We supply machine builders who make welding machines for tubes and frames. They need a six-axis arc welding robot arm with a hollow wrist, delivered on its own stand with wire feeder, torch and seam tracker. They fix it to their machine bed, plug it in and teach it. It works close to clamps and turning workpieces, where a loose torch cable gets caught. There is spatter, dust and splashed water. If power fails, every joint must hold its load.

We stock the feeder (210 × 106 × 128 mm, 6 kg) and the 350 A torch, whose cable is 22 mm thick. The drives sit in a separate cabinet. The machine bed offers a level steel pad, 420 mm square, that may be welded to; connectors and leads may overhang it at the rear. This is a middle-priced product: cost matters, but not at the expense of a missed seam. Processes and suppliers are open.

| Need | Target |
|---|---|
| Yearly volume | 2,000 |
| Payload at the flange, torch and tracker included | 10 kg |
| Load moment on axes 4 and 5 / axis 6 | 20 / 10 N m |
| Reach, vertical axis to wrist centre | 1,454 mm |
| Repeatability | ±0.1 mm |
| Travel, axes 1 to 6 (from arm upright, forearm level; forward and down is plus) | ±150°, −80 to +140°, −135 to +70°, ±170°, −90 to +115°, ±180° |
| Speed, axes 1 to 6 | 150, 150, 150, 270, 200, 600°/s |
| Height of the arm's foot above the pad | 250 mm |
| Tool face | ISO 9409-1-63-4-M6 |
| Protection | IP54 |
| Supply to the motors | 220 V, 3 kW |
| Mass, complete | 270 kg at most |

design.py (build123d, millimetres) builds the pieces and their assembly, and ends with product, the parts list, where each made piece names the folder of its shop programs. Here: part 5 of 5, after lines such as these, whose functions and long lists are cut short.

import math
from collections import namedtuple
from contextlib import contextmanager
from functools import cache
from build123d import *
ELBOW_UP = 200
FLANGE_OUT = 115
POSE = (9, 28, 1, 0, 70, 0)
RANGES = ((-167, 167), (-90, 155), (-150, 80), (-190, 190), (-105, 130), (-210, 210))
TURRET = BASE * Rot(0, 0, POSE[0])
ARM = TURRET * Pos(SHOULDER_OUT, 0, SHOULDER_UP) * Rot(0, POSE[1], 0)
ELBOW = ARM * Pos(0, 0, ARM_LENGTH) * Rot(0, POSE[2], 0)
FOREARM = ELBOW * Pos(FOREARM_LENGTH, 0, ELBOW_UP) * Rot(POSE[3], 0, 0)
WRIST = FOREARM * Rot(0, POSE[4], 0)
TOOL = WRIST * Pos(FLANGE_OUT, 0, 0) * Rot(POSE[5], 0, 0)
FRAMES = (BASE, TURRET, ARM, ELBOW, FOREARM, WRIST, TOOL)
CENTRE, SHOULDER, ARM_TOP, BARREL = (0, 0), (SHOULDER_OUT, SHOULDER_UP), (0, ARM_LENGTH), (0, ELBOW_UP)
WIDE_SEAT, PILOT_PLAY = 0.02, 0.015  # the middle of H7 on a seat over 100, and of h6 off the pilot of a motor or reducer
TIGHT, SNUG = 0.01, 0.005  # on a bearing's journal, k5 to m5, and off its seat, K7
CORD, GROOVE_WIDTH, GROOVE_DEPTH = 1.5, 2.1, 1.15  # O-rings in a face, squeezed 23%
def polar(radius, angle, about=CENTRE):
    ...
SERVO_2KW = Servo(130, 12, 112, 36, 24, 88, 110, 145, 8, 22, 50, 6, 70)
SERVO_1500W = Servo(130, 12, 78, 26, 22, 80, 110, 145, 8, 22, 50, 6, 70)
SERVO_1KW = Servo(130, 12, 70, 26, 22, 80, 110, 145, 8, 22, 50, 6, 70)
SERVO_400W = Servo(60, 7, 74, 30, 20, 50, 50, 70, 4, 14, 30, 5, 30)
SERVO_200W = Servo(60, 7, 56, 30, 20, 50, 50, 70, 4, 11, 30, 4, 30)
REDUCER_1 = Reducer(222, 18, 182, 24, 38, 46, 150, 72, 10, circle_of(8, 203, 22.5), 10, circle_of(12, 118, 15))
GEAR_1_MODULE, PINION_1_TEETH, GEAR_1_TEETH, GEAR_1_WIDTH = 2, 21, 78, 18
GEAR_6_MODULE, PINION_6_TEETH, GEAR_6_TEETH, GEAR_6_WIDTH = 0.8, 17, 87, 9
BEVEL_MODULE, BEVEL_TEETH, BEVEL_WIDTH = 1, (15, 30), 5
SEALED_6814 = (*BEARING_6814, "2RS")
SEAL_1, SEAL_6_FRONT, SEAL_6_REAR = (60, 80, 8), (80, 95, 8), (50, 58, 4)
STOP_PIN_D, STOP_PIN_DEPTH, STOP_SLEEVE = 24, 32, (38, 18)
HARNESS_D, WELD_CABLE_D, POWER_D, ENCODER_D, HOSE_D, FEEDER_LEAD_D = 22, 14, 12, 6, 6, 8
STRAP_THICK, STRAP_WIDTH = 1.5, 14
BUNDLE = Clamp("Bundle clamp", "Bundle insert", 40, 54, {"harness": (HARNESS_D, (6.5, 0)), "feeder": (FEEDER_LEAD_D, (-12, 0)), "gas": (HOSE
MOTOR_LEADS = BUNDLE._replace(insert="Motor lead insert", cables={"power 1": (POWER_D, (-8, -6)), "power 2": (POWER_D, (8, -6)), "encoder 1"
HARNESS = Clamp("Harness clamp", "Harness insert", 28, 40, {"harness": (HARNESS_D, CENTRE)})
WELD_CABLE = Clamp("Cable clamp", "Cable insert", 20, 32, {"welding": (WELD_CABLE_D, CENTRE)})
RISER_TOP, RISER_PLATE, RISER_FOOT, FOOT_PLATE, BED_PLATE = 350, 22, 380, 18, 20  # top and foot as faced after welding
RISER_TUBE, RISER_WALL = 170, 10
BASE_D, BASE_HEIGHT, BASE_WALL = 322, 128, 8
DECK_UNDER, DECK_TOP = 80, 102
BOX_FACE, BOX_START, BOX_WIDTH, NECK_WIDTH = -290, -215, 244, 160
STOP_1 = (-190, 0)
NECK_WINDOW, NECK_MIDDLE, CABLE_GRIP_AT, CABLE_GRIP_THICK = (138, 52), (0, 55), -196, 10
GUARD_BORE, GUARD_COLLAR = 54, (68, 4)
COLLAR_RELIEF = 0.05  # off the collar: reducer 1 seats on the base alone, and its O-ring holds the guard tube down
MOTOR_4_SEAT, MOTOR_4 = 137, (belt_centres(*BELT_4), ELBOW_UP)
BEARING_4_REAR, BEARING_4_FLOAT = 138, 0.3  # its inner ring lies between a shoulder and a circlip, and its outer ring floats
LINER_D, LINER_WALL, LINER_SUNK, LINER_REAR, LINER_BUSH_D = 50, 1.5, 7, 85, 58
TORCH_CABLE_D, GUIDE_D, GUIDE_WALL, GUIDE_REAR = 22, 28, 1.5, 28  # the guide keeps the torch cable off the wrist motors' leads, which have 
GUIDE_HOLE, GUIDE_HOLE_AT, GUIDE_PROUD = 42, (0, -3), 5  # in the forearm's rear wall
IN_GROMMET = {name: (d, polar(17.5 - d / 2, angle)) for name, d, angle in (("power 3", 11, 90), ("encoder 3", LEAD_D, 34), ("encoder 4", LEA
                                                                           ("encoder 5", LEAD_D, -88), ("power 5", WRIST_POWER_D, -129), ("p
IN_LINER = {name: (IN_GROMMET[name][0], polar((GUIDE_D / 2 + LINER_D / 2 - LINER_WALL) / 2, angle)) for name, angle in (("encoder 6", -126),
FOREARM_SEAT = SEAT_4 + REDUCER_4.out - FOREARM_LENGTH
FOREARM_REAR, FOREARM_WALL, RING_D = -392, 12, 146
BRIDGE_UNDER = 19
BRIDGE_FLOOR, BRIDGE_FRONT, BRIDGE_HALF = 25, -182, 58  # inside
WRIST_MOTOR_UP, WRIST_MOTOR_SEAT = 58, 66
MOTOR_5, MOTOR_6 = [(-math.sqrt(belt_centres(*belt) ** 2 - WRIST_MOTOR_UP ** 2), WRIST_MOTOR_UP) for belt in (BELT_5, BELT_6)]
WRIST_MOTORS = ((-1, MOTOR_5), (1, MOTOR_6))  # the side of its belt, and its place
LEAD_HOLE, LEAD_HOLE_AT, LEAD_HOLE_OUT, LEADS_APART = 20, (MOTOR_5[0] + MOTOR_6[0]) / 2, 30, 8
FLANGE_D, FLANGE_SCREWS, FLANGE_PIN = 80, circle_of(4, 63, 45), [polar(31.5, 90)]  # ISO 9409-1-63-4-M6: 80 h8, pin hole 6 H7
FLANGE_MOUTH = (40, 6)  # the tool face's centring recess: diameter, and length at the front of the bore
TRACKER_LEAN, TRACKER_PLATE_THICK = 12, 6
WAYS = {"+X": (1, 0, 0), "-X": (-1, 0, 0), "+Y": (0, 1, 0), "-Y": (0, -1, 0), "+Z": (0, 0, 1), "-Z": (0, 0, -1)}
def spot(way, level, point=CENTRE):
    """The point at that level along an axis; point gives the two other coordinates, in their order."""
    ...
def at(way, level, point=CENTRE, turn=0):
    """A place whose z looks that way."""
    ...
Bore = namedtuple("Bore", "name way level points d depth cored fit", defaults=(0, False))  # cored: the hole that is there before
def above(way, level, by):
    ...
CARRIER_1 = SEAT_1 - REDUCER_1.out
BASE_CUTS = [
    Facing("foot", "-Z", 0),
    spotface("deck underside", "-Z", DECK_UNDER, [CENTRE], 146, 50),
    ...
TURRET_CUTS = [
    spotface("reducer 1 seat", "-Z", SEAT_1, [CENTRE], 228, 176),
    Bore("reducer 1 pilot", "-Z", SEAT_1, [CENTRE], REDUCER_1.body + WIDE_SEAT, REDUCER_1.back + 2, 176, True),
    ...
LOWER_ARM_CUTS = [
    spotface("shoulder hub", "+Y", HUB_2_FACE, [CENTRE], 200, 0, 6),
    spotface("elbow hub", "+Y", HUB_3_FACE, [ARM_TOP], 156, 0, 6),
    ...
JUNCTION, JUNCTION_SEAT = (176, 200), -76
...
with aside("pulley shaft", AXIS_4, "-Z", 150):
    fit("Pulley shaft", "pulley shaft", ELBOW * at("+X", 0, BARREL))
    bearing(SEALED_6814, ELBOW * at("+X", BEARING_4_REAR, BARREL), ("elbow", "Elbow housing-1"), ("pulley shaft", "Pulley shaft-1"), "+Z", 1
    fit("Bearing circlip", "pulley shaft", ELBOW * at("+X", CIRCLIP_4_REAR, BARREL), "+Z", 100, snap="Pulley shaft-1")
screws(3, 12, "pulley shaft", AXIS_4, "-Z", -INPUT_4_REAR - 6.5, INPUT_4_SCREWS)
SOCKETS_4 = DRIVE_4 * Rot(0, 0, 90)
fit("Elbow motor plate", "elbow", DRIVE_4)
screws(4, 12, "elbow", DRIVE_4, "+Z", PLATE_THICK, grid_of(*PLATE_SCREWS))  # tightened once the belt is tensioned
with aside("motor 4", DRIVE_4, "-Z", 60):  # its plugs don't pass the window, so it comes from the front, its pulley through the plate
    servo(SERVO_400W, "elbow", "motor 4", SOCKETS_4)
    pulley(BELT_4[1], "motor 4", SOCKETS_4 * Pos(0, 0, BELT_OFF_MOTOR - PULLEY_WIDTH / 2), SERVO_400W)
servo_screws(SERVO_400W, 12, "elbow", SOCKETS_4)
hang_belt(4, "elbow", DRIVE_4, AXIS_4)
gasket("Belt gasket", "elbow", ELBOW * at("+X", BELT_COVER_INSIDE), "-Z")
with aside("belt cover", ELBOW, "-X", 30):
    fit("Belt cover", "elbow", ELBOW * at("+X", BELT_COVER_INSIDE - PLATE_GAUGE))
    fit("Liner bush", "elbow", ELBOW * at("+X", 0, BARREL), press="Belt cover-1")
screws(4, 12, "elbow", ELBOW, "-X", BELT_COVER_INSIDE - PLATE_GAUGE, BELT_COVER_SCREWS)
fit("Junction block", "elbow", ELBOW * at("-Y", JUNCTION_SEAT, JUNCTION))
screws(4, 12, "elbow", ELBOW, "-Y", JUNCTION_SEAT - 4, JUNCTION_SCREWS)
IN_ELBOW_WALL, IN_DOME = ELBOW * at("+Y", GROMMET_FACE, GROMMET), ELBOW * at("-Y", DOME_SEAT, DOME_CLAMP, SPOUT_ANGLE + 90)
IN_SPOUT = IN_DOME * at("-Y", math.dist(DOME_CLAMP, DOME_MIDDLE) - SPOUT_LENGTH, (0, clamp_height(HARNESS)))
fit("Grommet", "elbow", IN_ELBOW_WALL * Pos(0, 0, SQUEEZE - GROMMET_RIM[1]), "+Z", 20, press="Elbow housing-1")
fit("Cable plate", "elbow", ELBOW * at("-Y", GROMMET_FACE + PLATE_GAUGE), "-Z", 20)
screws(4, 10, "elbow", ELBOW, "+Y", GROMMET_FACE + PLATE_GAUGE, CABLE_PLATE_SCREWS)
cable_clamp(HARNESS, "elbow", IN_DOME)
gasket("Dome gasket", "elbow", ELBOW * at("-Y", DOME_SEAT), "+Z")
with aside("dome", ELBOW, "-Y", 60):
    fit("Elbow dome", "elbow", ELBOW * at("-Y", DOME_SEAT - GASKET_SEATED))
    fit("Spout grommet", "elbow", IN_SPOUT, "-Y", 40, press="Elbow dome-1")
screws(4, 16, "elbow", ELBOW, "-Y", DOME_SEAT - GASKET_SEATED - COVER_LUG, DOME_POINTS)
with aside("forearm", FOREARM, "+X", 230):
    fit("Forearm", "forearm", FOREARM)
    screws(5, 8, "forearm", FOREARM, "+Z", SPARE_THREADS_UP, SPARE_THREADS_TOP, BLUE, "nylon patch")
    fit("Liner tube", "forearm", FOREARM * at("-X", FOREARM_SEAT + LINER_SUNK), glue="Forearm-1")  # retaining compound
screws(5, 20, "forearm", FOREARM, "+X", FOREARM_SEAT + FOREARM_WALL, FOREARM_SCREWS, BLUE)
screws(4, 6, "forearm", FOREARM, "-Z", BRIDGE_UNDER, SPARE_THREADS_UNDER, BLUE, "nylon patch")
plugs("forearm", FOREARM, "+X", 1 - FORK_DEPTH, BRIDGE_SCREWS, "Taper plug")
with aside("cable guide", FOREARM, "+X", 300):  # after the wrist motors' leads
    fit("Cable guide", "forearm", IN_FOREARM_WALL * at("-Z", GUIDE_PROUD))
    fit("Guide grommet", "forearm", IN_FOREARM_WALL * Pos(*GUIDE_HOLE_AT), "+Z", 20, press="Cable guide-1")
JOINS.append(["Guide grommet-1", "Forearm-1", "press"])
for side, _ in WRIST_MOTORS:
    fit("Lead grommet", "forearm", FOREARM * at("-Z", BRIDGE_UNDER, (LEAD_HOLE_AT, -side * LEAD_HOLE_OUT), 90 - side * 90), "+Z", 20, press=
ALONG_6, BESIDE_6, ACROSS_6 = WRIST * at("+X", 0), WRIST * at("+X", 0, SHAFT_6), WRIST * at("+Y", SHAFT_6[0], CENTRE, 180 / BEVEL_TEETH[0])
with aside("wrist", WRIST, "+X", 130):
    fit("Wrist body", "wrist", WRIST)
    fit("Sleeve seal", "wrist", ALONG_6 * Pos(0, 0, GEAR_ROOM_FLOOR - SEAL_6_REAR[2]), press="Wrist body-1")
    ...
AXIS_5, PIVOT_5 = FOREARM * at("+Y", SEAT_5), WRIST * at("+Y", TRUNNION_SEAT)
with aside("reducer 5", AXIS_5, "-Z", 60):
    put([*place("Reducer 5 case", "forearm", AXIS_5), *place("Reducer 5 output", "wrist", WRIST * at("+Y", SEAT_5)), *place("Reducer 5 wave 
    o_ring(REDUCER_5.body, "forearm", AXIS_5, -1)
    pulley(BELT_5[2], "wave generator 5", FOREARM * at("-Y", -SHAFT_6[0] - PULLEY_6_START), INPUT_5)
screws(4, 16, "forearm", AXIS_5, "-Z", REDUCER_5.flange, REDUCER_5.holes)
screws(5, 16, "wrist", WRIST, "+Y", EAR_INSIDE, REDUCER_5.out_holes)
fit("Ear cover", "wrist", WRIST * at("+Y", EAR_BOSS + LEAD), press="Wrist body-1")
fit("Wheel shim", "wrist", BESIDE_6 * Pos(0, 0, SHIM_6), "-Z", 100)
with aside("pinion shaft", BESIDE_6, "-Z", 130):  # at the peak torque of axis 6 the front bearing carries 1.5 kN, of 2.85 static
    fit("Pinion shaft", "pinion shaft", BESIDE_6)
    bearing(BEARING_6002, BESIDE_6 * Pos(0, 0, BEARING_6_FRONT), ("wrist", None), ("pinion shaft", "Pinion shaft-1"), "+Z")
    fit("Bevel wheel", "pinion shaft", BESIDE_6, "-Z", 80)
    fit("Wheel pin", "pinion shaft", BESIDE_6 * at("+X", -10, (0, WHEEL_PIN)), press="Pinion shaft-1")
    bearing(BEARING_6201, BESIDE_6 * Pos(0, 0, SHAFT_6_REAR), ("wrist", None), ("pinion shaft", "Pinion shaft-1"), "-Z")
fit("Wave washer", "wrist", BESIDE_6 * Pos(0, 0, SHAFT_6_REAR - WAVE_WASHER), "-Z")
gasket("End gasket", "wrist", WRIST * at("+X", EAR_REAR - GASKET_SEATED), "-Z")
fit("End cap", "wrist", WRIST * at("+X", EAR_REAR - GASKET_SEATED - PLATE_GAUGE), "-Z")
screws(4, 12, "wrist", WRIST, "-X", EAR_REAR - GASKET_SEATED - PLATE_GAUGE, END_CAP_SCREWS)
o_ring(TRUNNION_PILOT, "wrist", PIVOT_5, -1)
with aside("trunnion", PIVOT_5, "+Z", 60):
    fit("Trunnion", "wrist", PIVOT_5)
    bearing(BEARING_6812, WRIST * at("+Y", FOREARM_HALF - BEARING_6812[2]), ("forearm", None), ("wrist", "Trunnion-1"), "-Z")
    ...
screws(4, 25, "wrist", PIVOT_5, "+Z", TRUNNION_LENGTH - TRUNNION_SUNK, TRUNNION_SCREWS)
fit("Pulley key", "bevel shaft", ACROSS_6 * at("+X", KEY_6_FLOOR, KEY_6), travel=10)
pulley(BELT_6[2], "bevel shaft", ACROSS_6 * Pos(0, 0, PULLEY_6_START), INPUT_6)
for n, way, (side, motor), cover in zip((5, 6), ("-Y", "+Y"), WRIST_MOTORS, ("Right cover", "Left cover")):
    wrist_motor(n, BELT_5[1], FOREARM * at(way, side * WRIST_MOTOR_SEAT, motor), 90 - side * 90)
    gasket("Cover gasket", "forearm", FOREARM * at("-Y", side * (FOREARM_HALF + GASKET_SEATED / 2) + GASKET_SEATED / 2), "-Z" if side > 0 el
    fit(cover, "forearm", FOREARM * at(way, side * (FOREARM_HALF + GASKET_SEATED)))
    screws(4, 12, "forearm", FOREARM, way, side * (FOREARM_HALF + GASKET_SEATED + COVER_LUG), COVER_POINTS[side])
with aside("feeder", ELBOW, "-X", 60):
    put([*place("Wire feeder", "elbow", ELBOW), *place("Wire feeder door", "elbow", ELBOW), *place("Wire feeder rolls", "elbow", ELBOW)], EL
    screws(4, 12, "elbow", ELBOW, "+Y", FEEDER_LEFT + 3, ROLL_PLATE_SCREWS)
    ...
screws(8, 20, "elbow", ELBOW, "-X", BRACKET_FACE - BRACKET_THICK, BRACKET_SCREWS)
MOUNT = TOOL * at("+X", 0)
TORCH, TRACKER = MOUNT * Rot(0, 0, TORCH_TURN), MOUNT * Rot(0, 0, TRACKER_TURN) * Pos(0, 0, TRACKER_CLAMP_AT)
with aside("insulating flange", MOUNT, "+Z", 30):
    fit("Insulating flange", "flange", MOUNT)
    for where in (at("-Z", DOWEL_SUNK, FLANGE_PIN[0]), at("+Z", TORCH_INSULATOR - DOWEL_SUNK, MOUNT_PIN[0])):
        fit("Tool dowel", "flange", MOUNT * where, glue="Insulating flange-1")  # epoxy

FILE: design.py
fit("Torch mount", "flange", MOUNT)
insulated_screws("flange", MOUNT, "+Z", MOUNT_TOP, FLANGE_SCREWS)
put([*place("Torch cable end", "torch swivel", TORCH), *place("Torch body", "flange", TORCH), *place("Collision sensor", "flange", TORCH)], MOUNT, "+Z", 100)
JOINS.append(["Torch mount-1", "Torch body-1", "clamp"])
screws(5, 35, "flange", MOUNT, "-Y", -23, MOUNT_SCREW)
fit("Tracker sleeve", "flange", TRACKER)
fit("Tracker clamp", "flange", TRACKER, clamp="Tracker sleeve-1")
screws(5, 35, "flange", TRACKER, "-Y", -TRACKER_CLAMP[1] / 2, TRACKER_CLAMP_SCREW)
put([*place("Neck nut", "flange", TORCH), *place("Torch neck", "flange", TORCH), *place("Gas nozzle", "flange", TORCH * NECK_END), *place("Contact tip", "flange", TORCH * NECK_END)], MOUNT, "+Z", 30)
with aside("tracker", TRACKER, "+X", 80):
    fit("Seam tracker", "flange", TRACKER * TRACKER_SEAT)
    fit("Tracker plate", "flange", TRACKER * at("-Y", -TRACKER_CLAMP[1] / 2))
    screws(5, 16, "flange", TRACKER * TRACKER_SEAT, "-Y", -TRACKER_CLAMP[1] / 2 - TRACKER_PLATE_THICK, TRACKER_SCREWS)
screws(5, 16, "flange", TRACKER, "-Y", -TRACKER_CLAMP[1] / 2 - TRACKER_PLATE_THICK, TRACKER_PLATE_SCREWS)

# ================================================================ cables and hoses
LINKS = dict(zip(("base", "turret", "lower arm", "elbow", "forearm", "wrist", "flange"), FRAMES))

def via(body, *stations, frame=None):
    """Stations (point, direction) of a cable on one link."""
    frame = frame or LINKS[body]
    return [[body, world(frame, point), heading(frame, tuple(Vector(WAYS.get(way, way)).normalized()))] for point, way in stations]


def past(body, points):
    """Points that a cable passes freely."""
    return [[body, world(LINKS[body], point), None] for point in points]


def cable(diameter, *runs, finish="black rubber"):
    """At a free point it takes the way of the arc through that point and its neighbours."""
    through = sum(runs, [])
    for before, station, after in zip(through, through[1:], through[2:]):
        come, go = Vector(station[1]) - Vector(before[1]), Vector(after[1]) - Vector(station[1])
        station[2] = station[2] or [round(v, 7) for v in (come / come.length ** 2 + go / go.length ** 2).normalized()]
    return {"d": diameter, "finish": finish, "through": through}


def clamped(clamp, name, body, where, way="+Y"):
    """A cable's run through its hole in a clamp."""
    (across, up), ahead = clamp.cables[name][1], sum(WAYS[way])
    return via(body, *(((across, ahead * y, clamp_height(clamp) + ahead * up), way) for y in (-STRAP_WIDTH / 2, STRAP_WIDTH / 2)), frame=where)


# each cable's place in the guard tube, and the points that it passes on its way
LANES = {"welding": (-3, -16), "gas": (9, -19), "air": (16, -14), "feeder": (-16, -12), "encoder 1": (-17, 10), "encoder 2": (-7, 6), "harness": (11, 2), "power 1": (-15, -1), "power 2": (-3, 17)}
IN_BOX = {"welding": [(-213, -59, 55)], "gas": [(-233, -60, 68)], "air": [(-235, -58, 79)]}
IN_CELLAR = {
    "welding": [(-150, -58, 44), (-55, -86, 11), (6, -42, 35)],
    "gas": [(-75, -49, 23), (-13, -37, 8), (14, -11, 29)],
    "air": [(-56, -62, 7), (14, -38, 22), (23, -11, 74)],
    "feeder": [(-83, -36, 21), (-13, -15, 15), (1, -14, 32)],
    "encoder 1": [(-78, 38, 40), (-25, -4, 14), (-22, 2, 90)],
    "encoder 2": [(-88, 27, 65), (-51, 18, 8), (-8, 7, 92)],
    "harness": [(-53, 40, 20), (-7, 21, 44)],
    "power 1": [(-90, -31, 10), (-26, 0, 26), (-9, -2, 50)],
    "power 2": [(-131, 52, 73), (-64, 80, 27), (-38, 70, 21)],
}
OVER_TURRET = {"encoder 1": [(-31, 42, 270)], "welding": [(-15, -24, 237)], "gas": [(0, -32, 244)], "air": [(4, -49, 250)], "feeder": [(-23, -25, 259)], "harness": [(16, -56, 265), (18, -77, 268)]}
UNDER_BARREL = {
    "encoder 6": [(98, 11, 105), (91, 16, 84)],
    "power 6": [(122, -12, 117), (114, -1, 98)],
    "power 5": [(138, -22, 124), (127, -5, 114)],
    "encoder 5": [(137, -8, 126), (127, 9, 115)],
    "power 3": [(177, -87, 130), (146, -17, 122), (117, 10, 70)],
    "power 4": [(169, -19, 122), (155, -4, 109)],
    "encoder 3": [(181, -15, 121), (129, 21, 60)],
    "encoder 4": [(192, -22, 125), (135, 9, 74)],
}
BESIDE_ELBOW = {
    "power 5": [(70, 132, 101), (5, 123, 153), (30, 18, 181)],
    "encoder 5": [(75, 138, 109), (8, 123, 160), (32, 25, 185)],
    "power 6": [(67, 129, 95), (4, 117, 145), (26, 12, 179)],
    "encoder 6": [(64, 128, 85), (7, 112, 133), (12, 19, 169)],
    "power 3": [(112, 132, 16)],
    "encoder 3": [(112, 141, 20)],
    "power 4": [(134, 113, 115)],
    "encoder 4": [(152, 131, 111)],
}
UNDER_BRIDGE = {"power 6": [(-295, -15, -23)], "encoder 6": [(-300, -21, -18)], "power 5": [(-290, 20, -19)], "encoder 5": [(-290, 26, -23)]}
TO_MOTOR = {"power 1": [(-58, 152, 299), (-95, 126, 311)], "encoder 1": [(-57, 149, 324)], "power 2": [(50, 164, 289), (119, 159, 304)], "encoder 2": [(42, 163, 320), (120, 176, 341)]}
ACROSS_AXIS_3 = [(-23, -150, 445), (-40, -192, 553), (1, -162, 648)]  # the harness
TORCH_BOW = [(-260, 0, -9), (-196, 0, 0), (-151, 0, 16), (-92, 0, 40), (-18, 0, 27), (27, 0, -46)]


def up_axis_1(start, name):
    """From a socket through the grip in the base's neck, in a slack bow under the deck, and up the guard tube."""
    return (via("base", (start, "+X")) + past("base", IN_BOX.get(name, [])) + via("base", ((CABLE_GRIP_AT + CABLE_GRIP_THICK / 2, IN_NECK[name][1], NECK_MIDDLE[1]), "+X"))
            + past("base", IN_CELLAR[name]) + via("base", ((*LANES[name], DECK_TOP + 12), "+Z")) + via("turret", ((*LANES[name], GUARD_TOP - 24), "+Z")) + past("turret", OVER_TURRET.get(name, [])))


def into_arm(start, name):
    """One of the bundle: up axis 1, in a loop across axis 2, and through its clamp into the arm's tunnel."""
    across, up = BUNDLE.cables[name][1]
    return (up_axis_1(start, name) + clamped(BUNDLE, name, "turret", ON_POST, "-Y") + via("turret", ((32 + across, -204 - up, 350), (0.3, 0, 1)))
            + via("lower arm", ((-40 + across, -172 - up, 0), (0.2, 0.4, 1))) + clamped(BUNDLE, name, "lower arm", IN_POCKET) + via("lower arm", ((-26 + across, -142 - up, 310), "+Z")))


def to_feeder(start, name, out):
    """Beside the harness through the tunnel, and out of its upper mouth."""
    across, up = BUNDLE.cables[name][1]
    return into_arm(start, name) + via("lower arm", ((-32 + across, -138 - up, 460), "+Z"), ((-62 + across, out, 580), (-0.4, -0.3, 1)))


def power_plug(s, body, where, angled=False):
    z = -s.stator - s.brake / 2
    return via(body, ((s.side / 2 + 10, 17, z), "-Y") if angled else ((s.side / 2 + 20, 0, z), "-X"), frame=where)


def encoder_plug(s, body, where, angled=False):
    z = -s.stator - s.brake - s.encoder / 2
    return via(body, ((s.cap / 2 + 9, 12, z), "-Y") if angled else ((s.cap / 2 + 16, 0, z), "-X"), frame=where)


def from_junction(name):
    """One of the leads from the junction block, under the barrel, out through the grommet and on beside the elbow."""
    u, v = IN_GROMMET[name][1]
    return (via("elbow", ((*JUNCTION_PLUGS[name], JUNCTION[1] - 28), "-Z")) + past("elbow", UNDER_BARREL[name])
            + via("elbow", ((u, v, -11), "+Z"), ((u, v, 1), "+Z"), frame=IN_ELBOW_WALL) + past("elbow", BESIDE_ELBOW[name]))


def behind(socket, across, up):
    return PLATE_OUTSIDE + 16, socket[0] + across, socket[1] + up


def motor_4_lead(kind):
    along, across, long, _ = PLUGS_400W[kind]
    plug = via("elbow", (((SERVO_400W.side + PLUG_HEIGHT) / 2, across, along + long / 2), "-Z"), frame=SOCKETS_4)
    return cable(IN_GROMMET[f"{kind} 4"][0], from_junction(f"{kind} 4"), plug)


def wrist_lead(kind, n, side, motor):
    """Through the ring between liner and cable guide, through the guide's grommet, and up into the bridge."""
    name, outer = f"{kind} {n}", LEADS_APART / 2 if kind == "power" else -LEADS_APART / 2
    d, lane = IN_LINER[name]
    plug_y = side * (WRIST_MOTOR_SEAT - SERVO_200W.stator - SERVO_200W.brake - SERVO_200W.encoder - 6)
    return cable(d, from_junction(name), via("elbow", ((LINER_REAR - 5, lane[0], ELBOW_UP + lane[1]), "+X")), via("forearm", ((FOREARM_SEAT + FOREARM_WALL + GUIDE_PROUD, *lane), "+X")),
                 past("forearm", UNDER_BRIDGE[name]), via("forearm", *(((LEAD_HOLE_AT + side * outer, -side * LEAD_HOLE_OUT, z), "+Z") for z in (BRIDGE_UNDER - 2, BRIDGE_FLOOR - 2)),
                                                          ((motor[0] + 12 * side, plug_y, motor[1] + outer), (-side, 0, 0))))


# All that cross a joint are robot torsion cables, rated 360 degrees a metre each way.
# Between their clamps they have 0.51 to 0.54 m for axis 1 and 0.57 m for axis 4: 330 degrees a metre at most.
# The harness is free for 0.68 m across axis 3, and bends to a radius of 78 at the least. The torch cable ends in the torch's swivel, so neither axis 4 nor axis 6 twists it.
BOARD_FACE = PLATE_OUTSIDE + STANDOFF + BOARD_THICK
CABLES = [
    # sleeved harness: motors 3 to 6; and its branch from the signal socket, with their brakes and encoders, which joins it in the grip
    cable(HARNESS_D, into_arm(behind(MAIN_SOCKET, 6, -19), "harness"), past("lower arm", ACROSS_AXIS_3),
          via("elbow", ((0, 0, 6), "-Z"), frame=IN_SPOUT), clamped(HARNESS, "harness", "elbow", IN_DOME), via("elbow", ((0, 36, clamp_height(HARNESS)), "+Y"), frame=IN_DOME), finish="light grey fabric"),
    cable(10, via("base", (behind(SIGNAL_SOCKET, 10, 25), "+X"), ((CABLE_GRIP_AT, IN_NECK["harness"][1], NECK_MIDDLE[1] + 6), "+X")), finish="light grey fabric"),
    # motor 1: power, 4 x 2.5 mm2 with the brake's pair; encoder
    cable(POWER_D, up_axis_1(behind(MAIN_SOCKET, -12, -26), "power 1"), clamped(MOTOR_LEADS, "power 1", "turret", ON_COVER), past("turret", TO_MOTOR["power 1"]), power_plug(SERVO_1500W, "turret", DRIVE_1)),
    cable(ENCODER_D, up_axis_1(behind(SIGNAL_SOCKET, -6, -16), "encoder 1"), clamped(MOTOR_LEADS, "encoder 1", "turret", ON_COVER), past("turret", TO_MOTOR["encoder 1"]), encoder_plug(SERVO_1500W, "turret", DRIVE_1)),
    # motor 2: likewise
    cable(POWER_D, up_axis_1(behind(MAIN_SOCKET, -10, -8), "power 2"), clamped(MOTOR_LEADS, "power 2", "turret", ON_COVER), past("turret", TO_MOTOR["power 2"]), power_plug(SERVO_2KW, "turret", DRIVE_2)),
    cable(ENCODER_D, up_axis_1(behind(SIGNAL_SOCKET, 4, -16), "encoder 2"), clamped(MOTOR_LEADS, "encoder 2", "turret", ON_COVER), past("turret", TO_MOTOR["encoder 2"]), encoder_plug(SERVO_2KW, "turret", DRIVE_2)),
    # welding current
    cable(WELD_CABLE_D, up_axis_1((PLATE_OUTSIDE + 20, *WELD_SOCKET), "welding"), clamped(WELD_CABLE, "welding", "turret", WELD_ON_POST, "-Y"), via("turret", ((-16, -218, 340), (0.3, 0, 1))),
          via("lower arm", ((-36, -212, 20), (0.2, 0, 1))), *(clamped(WELD_CABLE, "welding", "lower arm", where) for where in ON_ARM),
          via("lower arm", ((-50, -262, 600), (0, -0.1, 1))), via("elbow", ((46, -150, 148), (0.5, 1, 0.1)), (spot("Y", *TERMINAL), "+Y"))),
    *(cable(HOSE_D, to_feeder((PLATE_OUTSIDE + 16, *GAS_SOCKETS[k]), name, -156 - 20 * k),
            via("elbow", ((-130, -156, 96 + 12 * k), (-1, 0.3, 0.3)), ((FEEDER_REAR - 62, -92, GAS_INLETS[k][1] - 10), (0, 1, 0.3)), (spot("X", FEEDER_REAR - 22, GAS_INLETS[k]), "+X"))) for k, name in enumerate(("gas", "air"))),
    # the feeder's control lead, likewise
    cable(FEEDER_LEAD_D, to_feeder(behind(SIGNAL_SOCKET, -10, -4), "feeder", -168),
          via("elbow", ((-150, -190, 110), (-1, 0, 0.6)), ((FEEDER_REAR - 76, -120, 190), (0, 1, 0.8)), (spot("X", FEEDER_REAR - 22, CONTROL_PLUG), "+X"))),
    # motors 3 to 6: power, brake and encoder; 4 x 1.5 mm2 for motor 3
    cable(IN_GROMMET["power 3"][0], from_junction("power 3"), power_plug(SERVO_1KW, "elbow", DRIVE_3, angled=True)),
    cable(IN_GROMMET["encoder 3"][0], from_junction("encoder 3"), encoder_plug(SERVO_1KW, "elbow", DRIVE_3, angled=True)),
    *(motor_4_lead(kind) for kind in ("power", "encoder")),
    *(wrist_lead(kind, n, *motor) for n, motor in zip((5, 6), WRIST_MOTORS) for kind in ("power", "encoder")),
    # torch cable: current, wire, gas and the collision sensor's cores; it goes in from the flange with its slim feeder pin first, and its slack lies in the fork
    cable(TORCH_CABLE_D, via("elbow", ((OUTLET_END, *BARREL), "+X")), via("forearm", ((FOREARM_SEAT + FOREARM_WALL + GUIDE_PROUD, 0, 0), "+X")), past("forearm", TORCH_BOW),
          via("torch swivel", ((22, 0, 0), "+X"), frame=TOOL)),
    # seam tracker
    cable(6, via("elbow", ((FEEDER_FRONT + 16, *SENSOR_PLUG), "+X"), ((150, -44, 292), "+X")), via("forearm", ((-240, -64, 108), (1, -0.1, 0)), ((-104, -92, 90), (1, -0.35, -0.4)), ((-42, -122, 10), (0.3, -0.3, -1))),
          via("flange", ((90, -182, -40), (1, 0, 0.1)), ((212, -104, 0), (0, 1, 0.5)), ((152, 20, 44), (0, 1, 0))), via("flange", ((12, 4, -22), "+Z"), frame=TRACKER * TRACKER_SEAT)),
    # wire conduit, cut off on its way to the drum
    cable(9, via("elbow", ((FEEDER_REAR - 22, *BARREL), "-X"), ((FEEDER_REAR - 90, -110, 180), (-0.4, -1, -0.2)))),
    # the torch cable's blow-out hose, which is not in use
    cable(8, via("elbow", ((FEEDER_FRONT + 24, -16, ELBOW_UP), "-Y"), ((-10, -100, 204), (-0.7, -0.8, 0)), ((-138, -222, 206), (-0.7, -0.7, 0))), finish="#e08a3c plastic"),
    # earth strap, 6 mm2, from the connector plate across its gasket to the base
    cable(4, via("base", ((15, 0, 3.2), "+X"), frame=EARTH_POINTS[0]), via("base", ((BOX_FACE + 10, PLATE_EARTH[0], BASE_HEIGHT + 16), "+X")),
          via("base", ((15, 0, 3.2), "-X"), frame=EARTH_POINTS[1]), finish="green plastic"),
    # encoder battery: from its box through the plate to the board, and on to the encoder cores at the signal socket
    *(cable(1.5, via("base", ((PLATE_OUTSIDE, BATTERY[0], BATTERY[1] + pole), "+X"), ((PLATE_INSIDE + 4, BOARD[0] - 9, BATTERY[1] + 2 + pole), "-Y"), ((BOARD_FACE, BOARD[0] - 23, BATTERY[1] + 3 + pole), "+X"),
                     ((BOARD_FACE + 16, BOARD[0] - 10, BATTERY[1] - 6 + pole), (0, 1, -0.8)), ((BOARD_FACE, BOARD[0] + 1.25 * pole, BOARD[1] - 24), "-X")), finish=colour)
      for pole, colour in ((-1, "red plastic"), (1, "black plastic"))),
    cable(3, via("base", ((BOARD_FACE, BOARD[0], BOARD[1] + 24), "+X"), ((BOARD_FACE + 22, BOARD[0] + 17, BOARD[1] + 24), "+Y"), (behind(SIGNAL_SOCKET, -6, 24), "-X")), finish="red plastic"),
]

def copies(piece):
    maker, *sizes = MAKERS[piece]
    shape = maker(*sizes)
    return [where * shape for where in PLACES[piece]]


def hinge(name, on, moves, frame, way, axis_number=0):
    joint = {"name": name, "type": "hinge", "on": on, "moves": moves, "at": world(frame, (0, 0, 0)), "axis": heading(frame, way)}
    if axis_number:
        joint["range"] = [end - POSE[axis_number - 1] for end in RANGES[axis_number - 1]]
    return joint


def seats(cuts, *names, datum=None, in_line=None, zone=0.04, faces=()):
    """Drawing notes for the bores that centre a drive: 0.03 off centre at most; one that is bored in line with the datum bore lies in a zone of that diameter."""
    notes = {"general": "ISO 2768-mK", "features": [*faces]}
    for cut in cuts:
        if isinstance(cut, Bore) and cut.name in (*names, datum, in_line):
            inside = above(cut.way, cut.level, -min(cut.depth / 2, 5))
            feature = {"at": spot(cut.way, inside, cut.points[0]), "d": cut.d, "size": "JS7"}
            if cut.name == datum:
                notes["datums"] = [spot(cut.way, level, polar(cut.d / 2 + out, 90, cut.points[0])) for level, out in ((cut.level, 1.5), (inside, 0))]
            else:
                feature["position"] = zone if cut.name == in_line else 0.06
            notes["features"].append(feature)
    return notes


if __name__ == "__main__":
    assembly = Compound(children=[
        *copies("Bed plate"),  # Bed plate
        *copies("Riser foot"),  # Riser foot
        *copies("Riser column"),  # Riser column
        *copies("Riser gusset"),  # Riser gusset
        *copies("Riser top"),  # Riser top
        *copies("Washer M16"),  # Washer M16
        *copies("Cap screw M16x40, thread lock"),  # Cap screw M16x40, thread lock
        *copies("Foot dowel"),  # Foot dowel
        *copies("Foot diamond pin"),  # Foot diamond pin
        *copies("Turret"),  # Turret
        *copies("Guard tube seal"),  # Guard tube seal
        *copies("Reducer 1 case"),  # Reducer 1 case
        *copies("Reducer 1 output"),  # Reducer 1 output
        *copies("O-ring 182"),  # O-ring 182
        *copies("Bearing 6814 outer ring"),  # Bearing 6814 outer ring
        *copies("Bearing 6814 inner ring"),  # Bearing 6814 inner ring
        *copies("Reducer 1 input"),  # Reducer 1 input
        *copies("Centre gear"),  # Centre gear
        *copies("Cap screw M5x16, thread lock"),  # Cap screw M5x16, thread lock
        *copies("Cap screw M10x35, thread lock"),  # Cap screw M10x35, thread lock
        *copies("O-ring 60"),  # O-ring 60
        *copies("O-ring 8"),  # O-ring 8
        *copies("Guard tube"),  # Guard tube
        *copies("Edge guard"),  # Edge guard
        *copies("Base"),  # Base
        *copies("Stop pin"),  # Stop pin
        *copies("Stop sleeve"),  # Stop sleeve
        *copies("Taper plug"),  # Taper plug
        *copies("Connector gasket"),  # Connector gasket
        *copies("Connector plate"),  # Connector plate
        *copies("Standoff"),  # Standoff
        *copies("Welding socket"),  # Welding socket
        *copies("Welding socket nut"),  # Welding socket nut
        *copies("Gas coupling"),  # Gas coupling
        *copies("Gas coupling nut"),  # Gas coupling nut
        *copies("Main socket"),  # Main socket
        *copies("Cap screw M4x10, thread lock"),  # Cap screw M4x10, thread lock
        *copies("Signal socket"),  # Signal socket
        *copies("Encoder battery"),  # Encoder battery
        *copies("Cap screw M3x12, nylon patch"),  # Cap screw M3x12, nylon patch
        *copies("Battery lid"),  # Battery lid
        *copies("Cap screw M3x8, nylon patch"),  # Cap screw M3x8, nylon patch
        *copies("Battery board"),  # Battery board
        *copies("Cap screw M5x12, thread lock"),  # Cap screw M5x12, thread lock
        *copies("Cable grip"),  # Cable grip
        *copies("Earth lug"),  # Earth lug
        *copies("Cap screw M5x10, nylon patch"),  # Cap screw M5x10, nylon patch
        *copies("Servo 1500 W stator"),  # Servo 1500 W stator
        *copies("Servo 1500 W brake"),  # Servo 1500 W brake
        *copies("Servo 1500 W encoder"),  # Servo 1500 W encoder
        *copies("Servo 1500 W rotor"),  # Servo 1500 W rotor
        *copies("O-ring 110"),  # O-ring 110
        *copies("Motor pinion"),  # Motor pinion
        *copies("Pinion washer"),  # Pinion washer
        *copies("Cap screw M6x16, thread lock"),  # Cap screw M6x16, thread lock
        *copies("Cap screw M8x25, thread lock"),  # Cap screw M8x25, thread lock
        *copies("Grease plug"),  # Grease plug
        *copies("Cap screw M8x10, nylon patch"),  # Cap screw M8x10, nylon patch
        *copies("Turret cover"),  # Turret cover
        *copies("Motor lead insert"),  # Motor lead insert
        *copies("Bundle clamp"),  # Bundle clamp
        *copies("Lock nut"),  # Lock nut
        *copies("Bundle insert"),  # Bundle insert
        *copies("Cap screw M5x10, thread lock"),  # Cap screw M5x10, thread lock
        *copies("Cable insert"),  # Cable insert
        *copies("Cable clamp"),  # Cable clamp
        *copies("Reducer 2 case"),  # Reducer 2 case
        *copies("Reducer 2 output"),  # Reducer 2 output
        *copies("O-ring 160"),  # O-ring 160
        *copies("Painted cap screw M8x30, thread lock"),  # Painted cap screw M8x30, thread lock
        *copies("O-ring 50"),  # O-ring 50
        *copies("Servo 2 kW stator"),  # Servo 2 kW stator
        *copies("Servo 2 kW brake"),  # Servo 2 kW brake
        *copies("Servo 2 kW encoder"),  # Servo 2 kW encoder
        *copies("Servo 2 kW rotor"),  # Servo 2 kW rotor
        *copies("Reducer 2 input"),  # Reducer 2 input
        *copies("Cap screw M6x55, thread lock"),  # Cap screw M6x55, thread lock
        *copies("Lower arm"),  # Lower arm
        *copies("Stop buffer"),  # Stop buffer
        *copies("Cap screw M4x8, thread lock"),  # Cap screw M4x8, thread lock
        *copies("Elbow stop buffer"),  # Elbow stop buffer
        *copies("Painted cap screw M14x50, thread lock"),  # Painted cap screw M14x50, thread lock
        *copies("Elbow housing"),  # Elbow housing
        *copies("Reducer 3 case"),  # Reducer 3 case
        *copies("Reducer 3 output"),  # Reducer 3 output
        *copies("O-ring 122"),  # O-ring 122
        *copies("Painted cap screw M6x30, thread lock"),  # Painted cap screw M6x30, thread lock
        *copies("Painted cap screw M10x40, thread lock"),  # Painted cap screw M10x40, thread lock
        *copies("Servo 1 kW stator"),  # Servo 1 kW stator
        *copies("Servo 1 kW brake"),  # Servo 1 kW brake
        *copies("Servo 1 kW encoder"),  # Servo 1 kW encoder
        *copies("Servo 1 kW rotor"),  # Servo 1 kW rotor
        *copies("Reducer 3 input"),  # Reducer 3 input
        *copies("Cap screw M6x70, thread lock"),  # Cap screw M6x70, thread lock
        *copies("Reducer 4 case"),  # Reducer 4 case
        *copies("Reducer 4 output"),  # Reducer 4 output
        *copies("Reducer 4 wave generator"),  # Reducer 4 wave generator
        *copies("O-ring 115"),  # O-ring 115
        *copies("Cap screw M4x20, thread lock"),  # Cap screw M4x20, thread lock
        *copies("Pulley shaft"),  # Pulley shaft
        *copies("Sealed bearing 6814 outer ring"),  # Sealed bearing 6814 outer ring
        *copies("Sealed bearing 6814 inner ring"),  # Sealed bearing 6814 inner ring
        *copies("Bearing circlip"),  # Bearing circlip
        *copies("Cap screw M3x12, thread lock"),  # Cap screw M3x12, thread lock
        *copies("Elbow motor plate"),  # Elbow motor plate
        *copies("Cap screw M4x12, thread lock"),  # Cap screw M4x12, thread lock
        *copies("Servo 400 W stator"),  # Servo 400 W stator
        *copies("Servo 400 W brake"),  # Servo 400 W brake
        *copies("Servo 400 W encoder"),  # Servo 400 W encoder
        *copies("Servo 400 W rotor"),  # Servo 400 W rotor
        *copies("Pulley 28 teeth"),  # Pulley 28 teeth
        *copies("Set screw"),  # Set screw
        *copies("Timing belt 4"),  # Timing belt 4
        *copies("Belt gasket"),  # Belt gasket
        *copies("Belt cover"),  # Belt cover
        *copies("Liner bush"),  # Liner bush
        *copies("Junction block"),  # Junction block
        *copies("Grommet"),  # Grommet
        *copies("Cable plate"),  # Cable plate
        *copies("Harness insert"),  # Harness insert
        *copies("Harness clamp"),  # Harness clamp
        *copies("Dome gasket"),  # Dome gasket
        *copies("Elbow dome"),  # Elbow dome
        *copies("Spout grommet"),  # Spout grommet
        *copies("Cap screw M4x16, thread lock"),  # Cap screw M4x16, thread lock
        *copies("Forearm"),  # Forearm
        *copies("Painted cap screw M5x8, nylon patch"),  # Painted cap screw M5x8, nylon patch
        *copies("Liner tube"),  # Liner tube
        *copies("Painted cap screw M5x20, thread lock"),  # Painted cap screw M5x20, thread lock
        *copies("Painted cap screw M4x6, nylon patch"),  # Painted cap screw M4x6, nylon patch
        *copies("Cable guide"),  # Cable guide
        *copies("Guide grommet"),  # Guide grommet
        *copies("Lead grommet"),  # Lead grommet
        *copies("Wrist body"),  # Wrist body
        *copies("Sleeve seal"),  # Sleeve seal
        *copies("O-ring 100"),  # O-ring 100
        *copies("Bearing cap"),  # Bearing cap
        *copies("Flange seal"),  # Flange seal
        *copies("Tool flange"),  # Tool flange
        *copies("Outer ring shim"),  # Outer ring shim
        *copies("Crossed roller bearing outer ring"),  # Crossed roller bearing outer ring
        *copies("Crossed roller bearing inner ring"),  # Crossed roller bearing inner ring
        *copies("Inner ring shim"),  # Inner ring shim
        *copies("Gear dowel"),  # Gear dowel
        *copies("Clamp ring"),  # Clamp ring
        *copies("Ring gear"),  # Ring gear
        *copies("Cap screw M3x16, thread lock"),  # Cap screw M3x16, thread lock
        *copies("Gear spring"),  # Gear spring
        *copies("Sprung gear"),  # Sprung gear
        *copies("Gear circlip"),  # Gear circlip
        *copies("Reducer 5 case"),  # Reducer 5 case
        *copies("Reducer 5 output"),  # Reducer 5 output
        *copies("Reducer 5 wave generator"),  # Reducer 5 wave generator
        *copies("O-ring 63"),  # O-ring 63
        *copies("Pulley 20 teeth"),  # Pulley 20 teeth
        *copies("Ear cover"),  # Ear cover
        *copies("Wheel shim"),  # Wheel shim
        *copies("Pinion shaft"),  # Pinion shaft
        *copies("Bearing 6002 outer ring"),  # Bearing 6002 outer ring
        *copies("Bearing 6002 inner ring"),  # Bearing 6002 inner ring
        *copies("Bevel wheel"),  # Bevel wheel
        *copies("Wheel pin"),  # Wheel pin
        *copies("Bearing 6201 outer ring"),  # Bearing 6201 outer ring
        *copies("Bearing 6201 inner ring"),  # Bearing 6201 inner ring
        *copies("Wave washer"),  # Wave washer
        *copies("End gasket"),  # End gasket
        *copies("End cap"),  # End cap
        *copies("O-ring 37"),  # O-ring 37
        *copies("Trunnion"),  # Trunnion
        *copies("Bearing 6812 outer ring"),  # Bearing 6812 outer ring
        *copies("Bearing 6812 inner ring"),  # Bearing 6812 inner ring
        *copies("Trunnion spacer"),  # Trunnion spacer
        *copies("Pinion shim"),  # Pinion shim
        *copies("Bearing 6001 outer ring"),  # Bearing 6001 outer ring
        *copies("Bearing 6001 inner ring"),  # Bearing 6001 inner ring
        *copies("Bevel shaft"),  # Bevel shaft
        *copies("Bevel pinion"),  # Bevel pinion
        *copies("Pinion pin"),  # Pinion pin
        *copies("Cap screw M4x25, thread lock"),  # Cap screw M4x25, thread lock
        *copies("Pulley key"),  # Pulley key
        *copies("Pulley 40 teeth"),  # Pulley 40 teeth
        *copies("Servo 200 W stator"),  # Servo 200 W stator
        *copies("Servo 200 W brake"),  # Servo 200 W brake
        *copies("Servo 200 W encoder"),  # Servo 200 W encoder
        *copies("Servo 200 W rotor"),  # Servo 200 W rotor
        *copies("Motor plate"),  # Motor plate
        *copies("Pulley 16 teeth"),  # Pulley 16 teeth
        *copies("Timing belt 5"),  # Timing belt 5
        *copies("Cover gasket"),  # Cover gasket
        *copies("Right cover"),  # Right cover
        *copies("Timing belt 6"),  # Timing belt 6
        *copies("Left cover"),  # Left cover
        *copies("Wire feeder"),  # Wire feeder
        *copies("Wire feeder door"),  # Wire feeder door
        *copies("Wire feeder rolls"),  # Wire feeder rolls
        *copies("Cap screw M4x16, nylon patch"),  # Cap screw M4x16, nylon patch
        *copies("Feeder insulator"),  # Feeder insulator
        *copies("Feeder bracket"),  # Feeder bracket
        *copies("Insulating bush"),  # Insulating bush
        *copies("Washer M6"),  # Washer M6
        *copies("Cap screw M6x30, thread lock"),  # Cap screw M6x30, thread lock
        *copies("Cap screw M8x20, thread lock"),  # Cap screw M8x20, thread lock
        *copies("Insulating flange"),  # Insulating flange
        *copies("Tool dowel"),  # Tool dowel
        *copies("Torch mount"),  # Torch mount
        *copies("Torch cable end"),  # Torch cable end
        *copies("Torch body"),  # Torch body
        *copies("Collision sensor"),  # Collision sensor
        *copies("Cap screw M5x35, thread lock"),  # Cap screw M5x35, thread lock
        *copies("Tracker sleeve"),  # Tracker sleeve
        *copies("Tracker clamp"),  # Tracker clamp
        *copies("Neck nut"),  # Neck nut
        *copies("Torch neck"),  # Torch neck
        *copies("Gas nozzle"),  # Gas nozzle
        *copies("Contact tip"),  # Contact tip
        *copies("Seam tracker"),  # Seam tracker
        *copies("Tracker plate"),  # Tracker plate
    ])

    product = {
        "name": "Six-axis arc welding robot arm",
        "yearly": 2000,
        "pieces": PIECES,
        "bodies": BODIES,
        "joins": JOINS,
        "joints": [
            hinge("axis 1", "base", "turret", TURRET, "+Z", 1),
            hinge("axis 2", "turret", "lower arm", ARM, "+Y", 2),
            hinge("axis 3", "lower arm", "elbow", ELBOW, "+Y", 3),
            hinge("axis 4", "elbow", "forearm", AXIS_4, "+Z", 4),
            hinge("axis 5", "forearm", "wrist", WRIST, "+Y", 5),
            hinge("axis 6", "wrist", "flange", TOOL, "+X", 6),
            hinge("centre gear", "turret", "centre gear", AXIS_1, "-Z"),
            hinge("motor 1", "turret", "motor 1", DRIVE_1, "-Z"),
            hinge("motor 2", "turret", "motor 2", DRIVE_2, "-Z"),
            hinge("motor 3", "elbow", "motor 3", DRIVE_3, "-Z"),
            hinge("pulley shaft", "elbow", "pulley shaft", AXIS_4, "+Z"),
            hinge("motor 4", "elbow", "motor 4", ELBOW * at("+X", MOTOR_4_SEAT, MOTOR_4), "+Z"),
            hinge("wave generator 5", "forearm", "wave generator 5", AXIS_5, "+Z"),
            hinge("motor 5", "forearm", "motor 5", FOREARM * at("+Y", -WRIST_MOTOR_SEAT, MOTOR_5), "+Z"),
            hinge("pinion shaft", "wrist", "pinion shaft", BESIDE_6, "+Z"),
            hinge("bevel shaft", "wrist", "bevel shaft", ACROSS_6, "+Z"),
            hinge("motor 6", "forearm", "motor 6", FOREARM * at("+Y", WRIST_MOTOR_SEAT, MOTOR_6), "+Z"),
            hinge("torch swivel", "flange", "torch swivel", TOOL, "+X"),
        ],

        "couples": [
            {"follows": "centre gear", "drive": "axis 1", "ratio": -32.54, "between": ["Reducer 1 input-1", "Reducer 1 output-1"], "unit": True},
            {"follows": "motor 1", "drive": "centre gear", "ratio": -GEAR_1_TEETH / PINION_1_TEETH, "between": ["Motor pinion-1", "Centre gear-1"]},
            {"follows": "motor 2", "drive": "axis 2", "ratio": 121, "between": ["Reducer 2 input-1", "Reducer 2 output-1"], "unit": True},
            {"follows": "motor 3", "drive": "axis 3", "ratio": -121, "between": ["Reducer 3 input-1", "Reducer 3 output-1"], "unit": True},
            {"follows": "pulley shaft", "drive": "axis 4", "ratio": -50, "between": ["Reducer 4 wave generator-1", "Reducer 4 output-1"], "unit": True},
            {"follows": "motor 4", "drive": "pulley shaft", "between": ["Pulley 28 teeth-1", "Pulley shaft-1"], "belt": "Timing belt 4-1"},
            {"follows": "wave generator 5", "drive": "axis 5", "ratio": -100, "between": ["Reducer 5 wave generator-1", "Reducer 5 output-1"], "unit": True},
            {"follows": "motor 5", "drive": "wave generator 5", "between": ["Pulley 16 teeth-1", "Pulley 20 teeth-1"], "belt": "Timing belt 5-1"},
            {"follows": "pinion shaft", "drive": "axis 6", "ratio": -GEAR_6_TEETH / PINION_6_TEETH, "between": ["Pinion shaft-1", "Ring gear-1"]},
            {"follows": "bevel shaft", "drive": "pinion shaft", "ratio": -BEVEL_TEETH[1] / BEVEL_TEETH[0], "between": ["Bevel pinion-1", "Bevel wheel-1"]},
            {"follows": "motor 6", "drive": "bevel shaft", "between": ["Pulley 16 teeth-2", "Pulley 40 teeth-1"], "belt": "Timing belt 6-1"},
        ],
        "drives": [
            {"joint": "axis 1", "by": ["Servo 1500 W stator-1", "Servo 1500 W rotor-1"], "rated": 460, "peak": 1225, "speed": 169, "brake": True},
            {"joint": "axis 2", "by": ["Servo 2 kW stator-1", "Servo 2 kW rotor-1"], "rated": 650, "peak": 1900, "speed": 169, "brake": True},
            {"joint": "axis 3", "by": ["Servo 1 kW stator-1", "Servo 1 kW rotor-1"], "rated": 245, "peak": 612, "speed": 169, "brake": True},
            {"joint": "axis 4", "by": ["Servo 400 W stator-1", "Servo 400 W rotor-1"], "rated": 60, "peak": 120, "speed": 301, "brake": True},
            {"joint": "axis 5", "by": ["Servo 200 W stator-1", "Servo 200 W rotor-1"], "rated": 31, "peak": 70, "speed": 220, "brake": True},
            {"joint": "axis 6", "by": ["Servo 200 W stator-2", "Servo 200 W rotor-2"], "rated": 14, "peak": 30, "speed": 743, "brake": True, "with": "axis 5"},
        ],
        "tools": [{"on": "Tool flange-1", "at": world(TOOL, (0, 0, 0)), "payload_kg": 10}],
        # The cabinet (three-phase 380 V; transformer, six drives, two-channel stop board) is left out: every cable ends at the base's connector plate.
        # Rails: 220 V from the six drives, peak 25, 33, 18, 8, 5 and 5 A; 24 V 4 A from the cabinet's brake relays; 5 V 1.2 A for the encoders;
        #   3.6 V 0.3 mA from the encoder battery through the battery board; 24 V 5 A for feeder, gas valve and sensors; 350 A from the welding source.
        # Main socket: the phases of motors 1 to 3 on its 9 contacts of 40 A; those of motors 4 to 6, and brakes 1 and 2 with one return, on its 12 of 10 A.
        # Signal socket, 48 of 51 contacts: encoders 24, brakes 3 to 6 8, feeder motor 2, its encoder 4, gas valve 2, collision sensor 2, seam tracker 6.
        # Motors 1 and 2: a power and brake cable and an encoder cable each. Motors 3 to 6, with their brakes and encoders:
        #   the sleeved harness to the junction block, then a power and brake lead and an encoder lead each. Feeder motor, its encoder and the gas valve: the feeder's control lead.
        # The welding circuit is insulated from the arm: at the torch by the insulating flange, at the feeder by its plate, and at the screws of both by bushes.
        # Collision sensor: cores in the torch cable, over the swivel's slip rings. Seam tracker: its lead to the feeder's sensor plug; its sleeve insulates it from the live torch.
        # Earth: the main socket's earth contact, its housing and the strap for the base; an earth core in each motor's cable for the other links. Breakers and fuses are in the cabinet.
        # The stop buttons on cabinet and pendant cut the drives and the brakes' 24 V, so that the springs close.
        "cables": CABLES,
        "order": STEPS[0],
        "show": [
            {"move": {"axis 1": -14, "axis 2": 3, "axis 3": -5, "axis 4": 18, "axis 6": -25}, "seconds": 1},
            {"move": {"axis 1": 14, "axis 4": -18, "axis 6": 25}, "seconds": 2, "steady": True},
            {"move": {"axis 1": 70, "axis 2": -40, "axis 3": -10, "axis 4": 90, "axis 5": -125, "axis 6": 190}, "seconds": 1.6},
            {"move": {"axis 1": 0, "axis 2": 0, "axis 3": 0, "axis 4": 0, "axis 5": 0, "axis 6": 0}, "seconds": 1.6},
        ],
        "tolerances": {
            "Base": {**seats(BASE_CUTS, "reducer pilot", faces=[{"at": (SEAL_1[0] / 2 + CORD, 0, COLLAR_UNDER), "place": COLLAR_RELIEF / 2}]),
                     "datums": [(GUARD_COLLAR[0] / 2 + 2, 0, CARRIER_1), ((REDUCER_1.out_d + WIDE_SEAT) / 2, 0, CARRIER_1 + 2), (*polar(STOP_PIN_D / 2, 0, STOP_1), BASE_HEIGHT - 5)]},
            "Guard tube": {"general": "ISO 2768-mK", "features": [{"at": (SEAL_1[0] / 2 + CORD, 0, COLLAR_TOP), "place": COLLAR_RELIEF / 2}],
                           "datums": [(SEAL_1[0] / 2, 0, COLLAR_UNDER), (GUARD_TUBE.outside[0][0] / 2, 0, COLLAR_UNDER + 2)]},
            "Turret": seats(TURRET_CUTS, "reducer 1 pilot", "motor 1 pilot", "reducer 2 pilot", "motor 2 pilot"),
            "Lower arm": seats(LOWER_ARM_CUTS, "reducer 2 pilot"),
            "Elbow housing": seats(ELBOW_CUTS, "reducer 3 pilot", "motor 3 pilot", "reducer 4 pilot", "pulley shaft bearing"),
            "Forearm": seats(FOREARM_CUTS, "reducer 4 pilot", datum="reducer 5 pilot", in_line="trunnion bearing", zone=0.045),  # 0.0225 off centre, within the 0.023 of least clearance in a C3 bearing
            "Wrist body": seats(WRIST_CUTS, "roller bearing", "pinion shaft bearings", datum="trunnion pilot", in_line="reducer 5 spigot"),
            "Trunnion": {"general": "ISO 2768-mK", "features": [{"at": (d / 2, 0, (start + end) / 2), "size": "js6", "position": 0.02} for d, start, end in TRUNNION.outside[:2]]},
            "Pulley shaft": {"general": "ISO 2768-mK", "features": [{"at": ((SEALED_6814[0] + TIGHT) / 2, 0, BEARING_4_REAR + 5), "size": "js6"}]},
            "Riser top": {"general": "ISO 2768-mK", "features": [{"at": (0, 0, RISER_PLATE), "place": 0.05}]},
            "Riser foot": {"general": "ISO 2768-mK", "features": [{"at": (RISER_TUBE, 0, 0), "place": 0.05}]},
            "Tool flange": {"general": "ISO 2768-mK", "features": [{"at": (FLANGE_D / 2, 0, FLANGE_OUT - 5), "size": "h8"}, {"at": (FLANGE_MOUTH[0] / 2, 0, FLANGE_OUT - 3), "size": "H7"}, {"at": (*FLANGE_PIN[0], FLANGE_OUT - 3), "size": "H7"}]},
        },
        "stands": False,
        "mounted": ["Bed plate-1"],
        "spec": {"grams": 238000, "volts": 220, "watts": 3000, "ip": 54},
    }
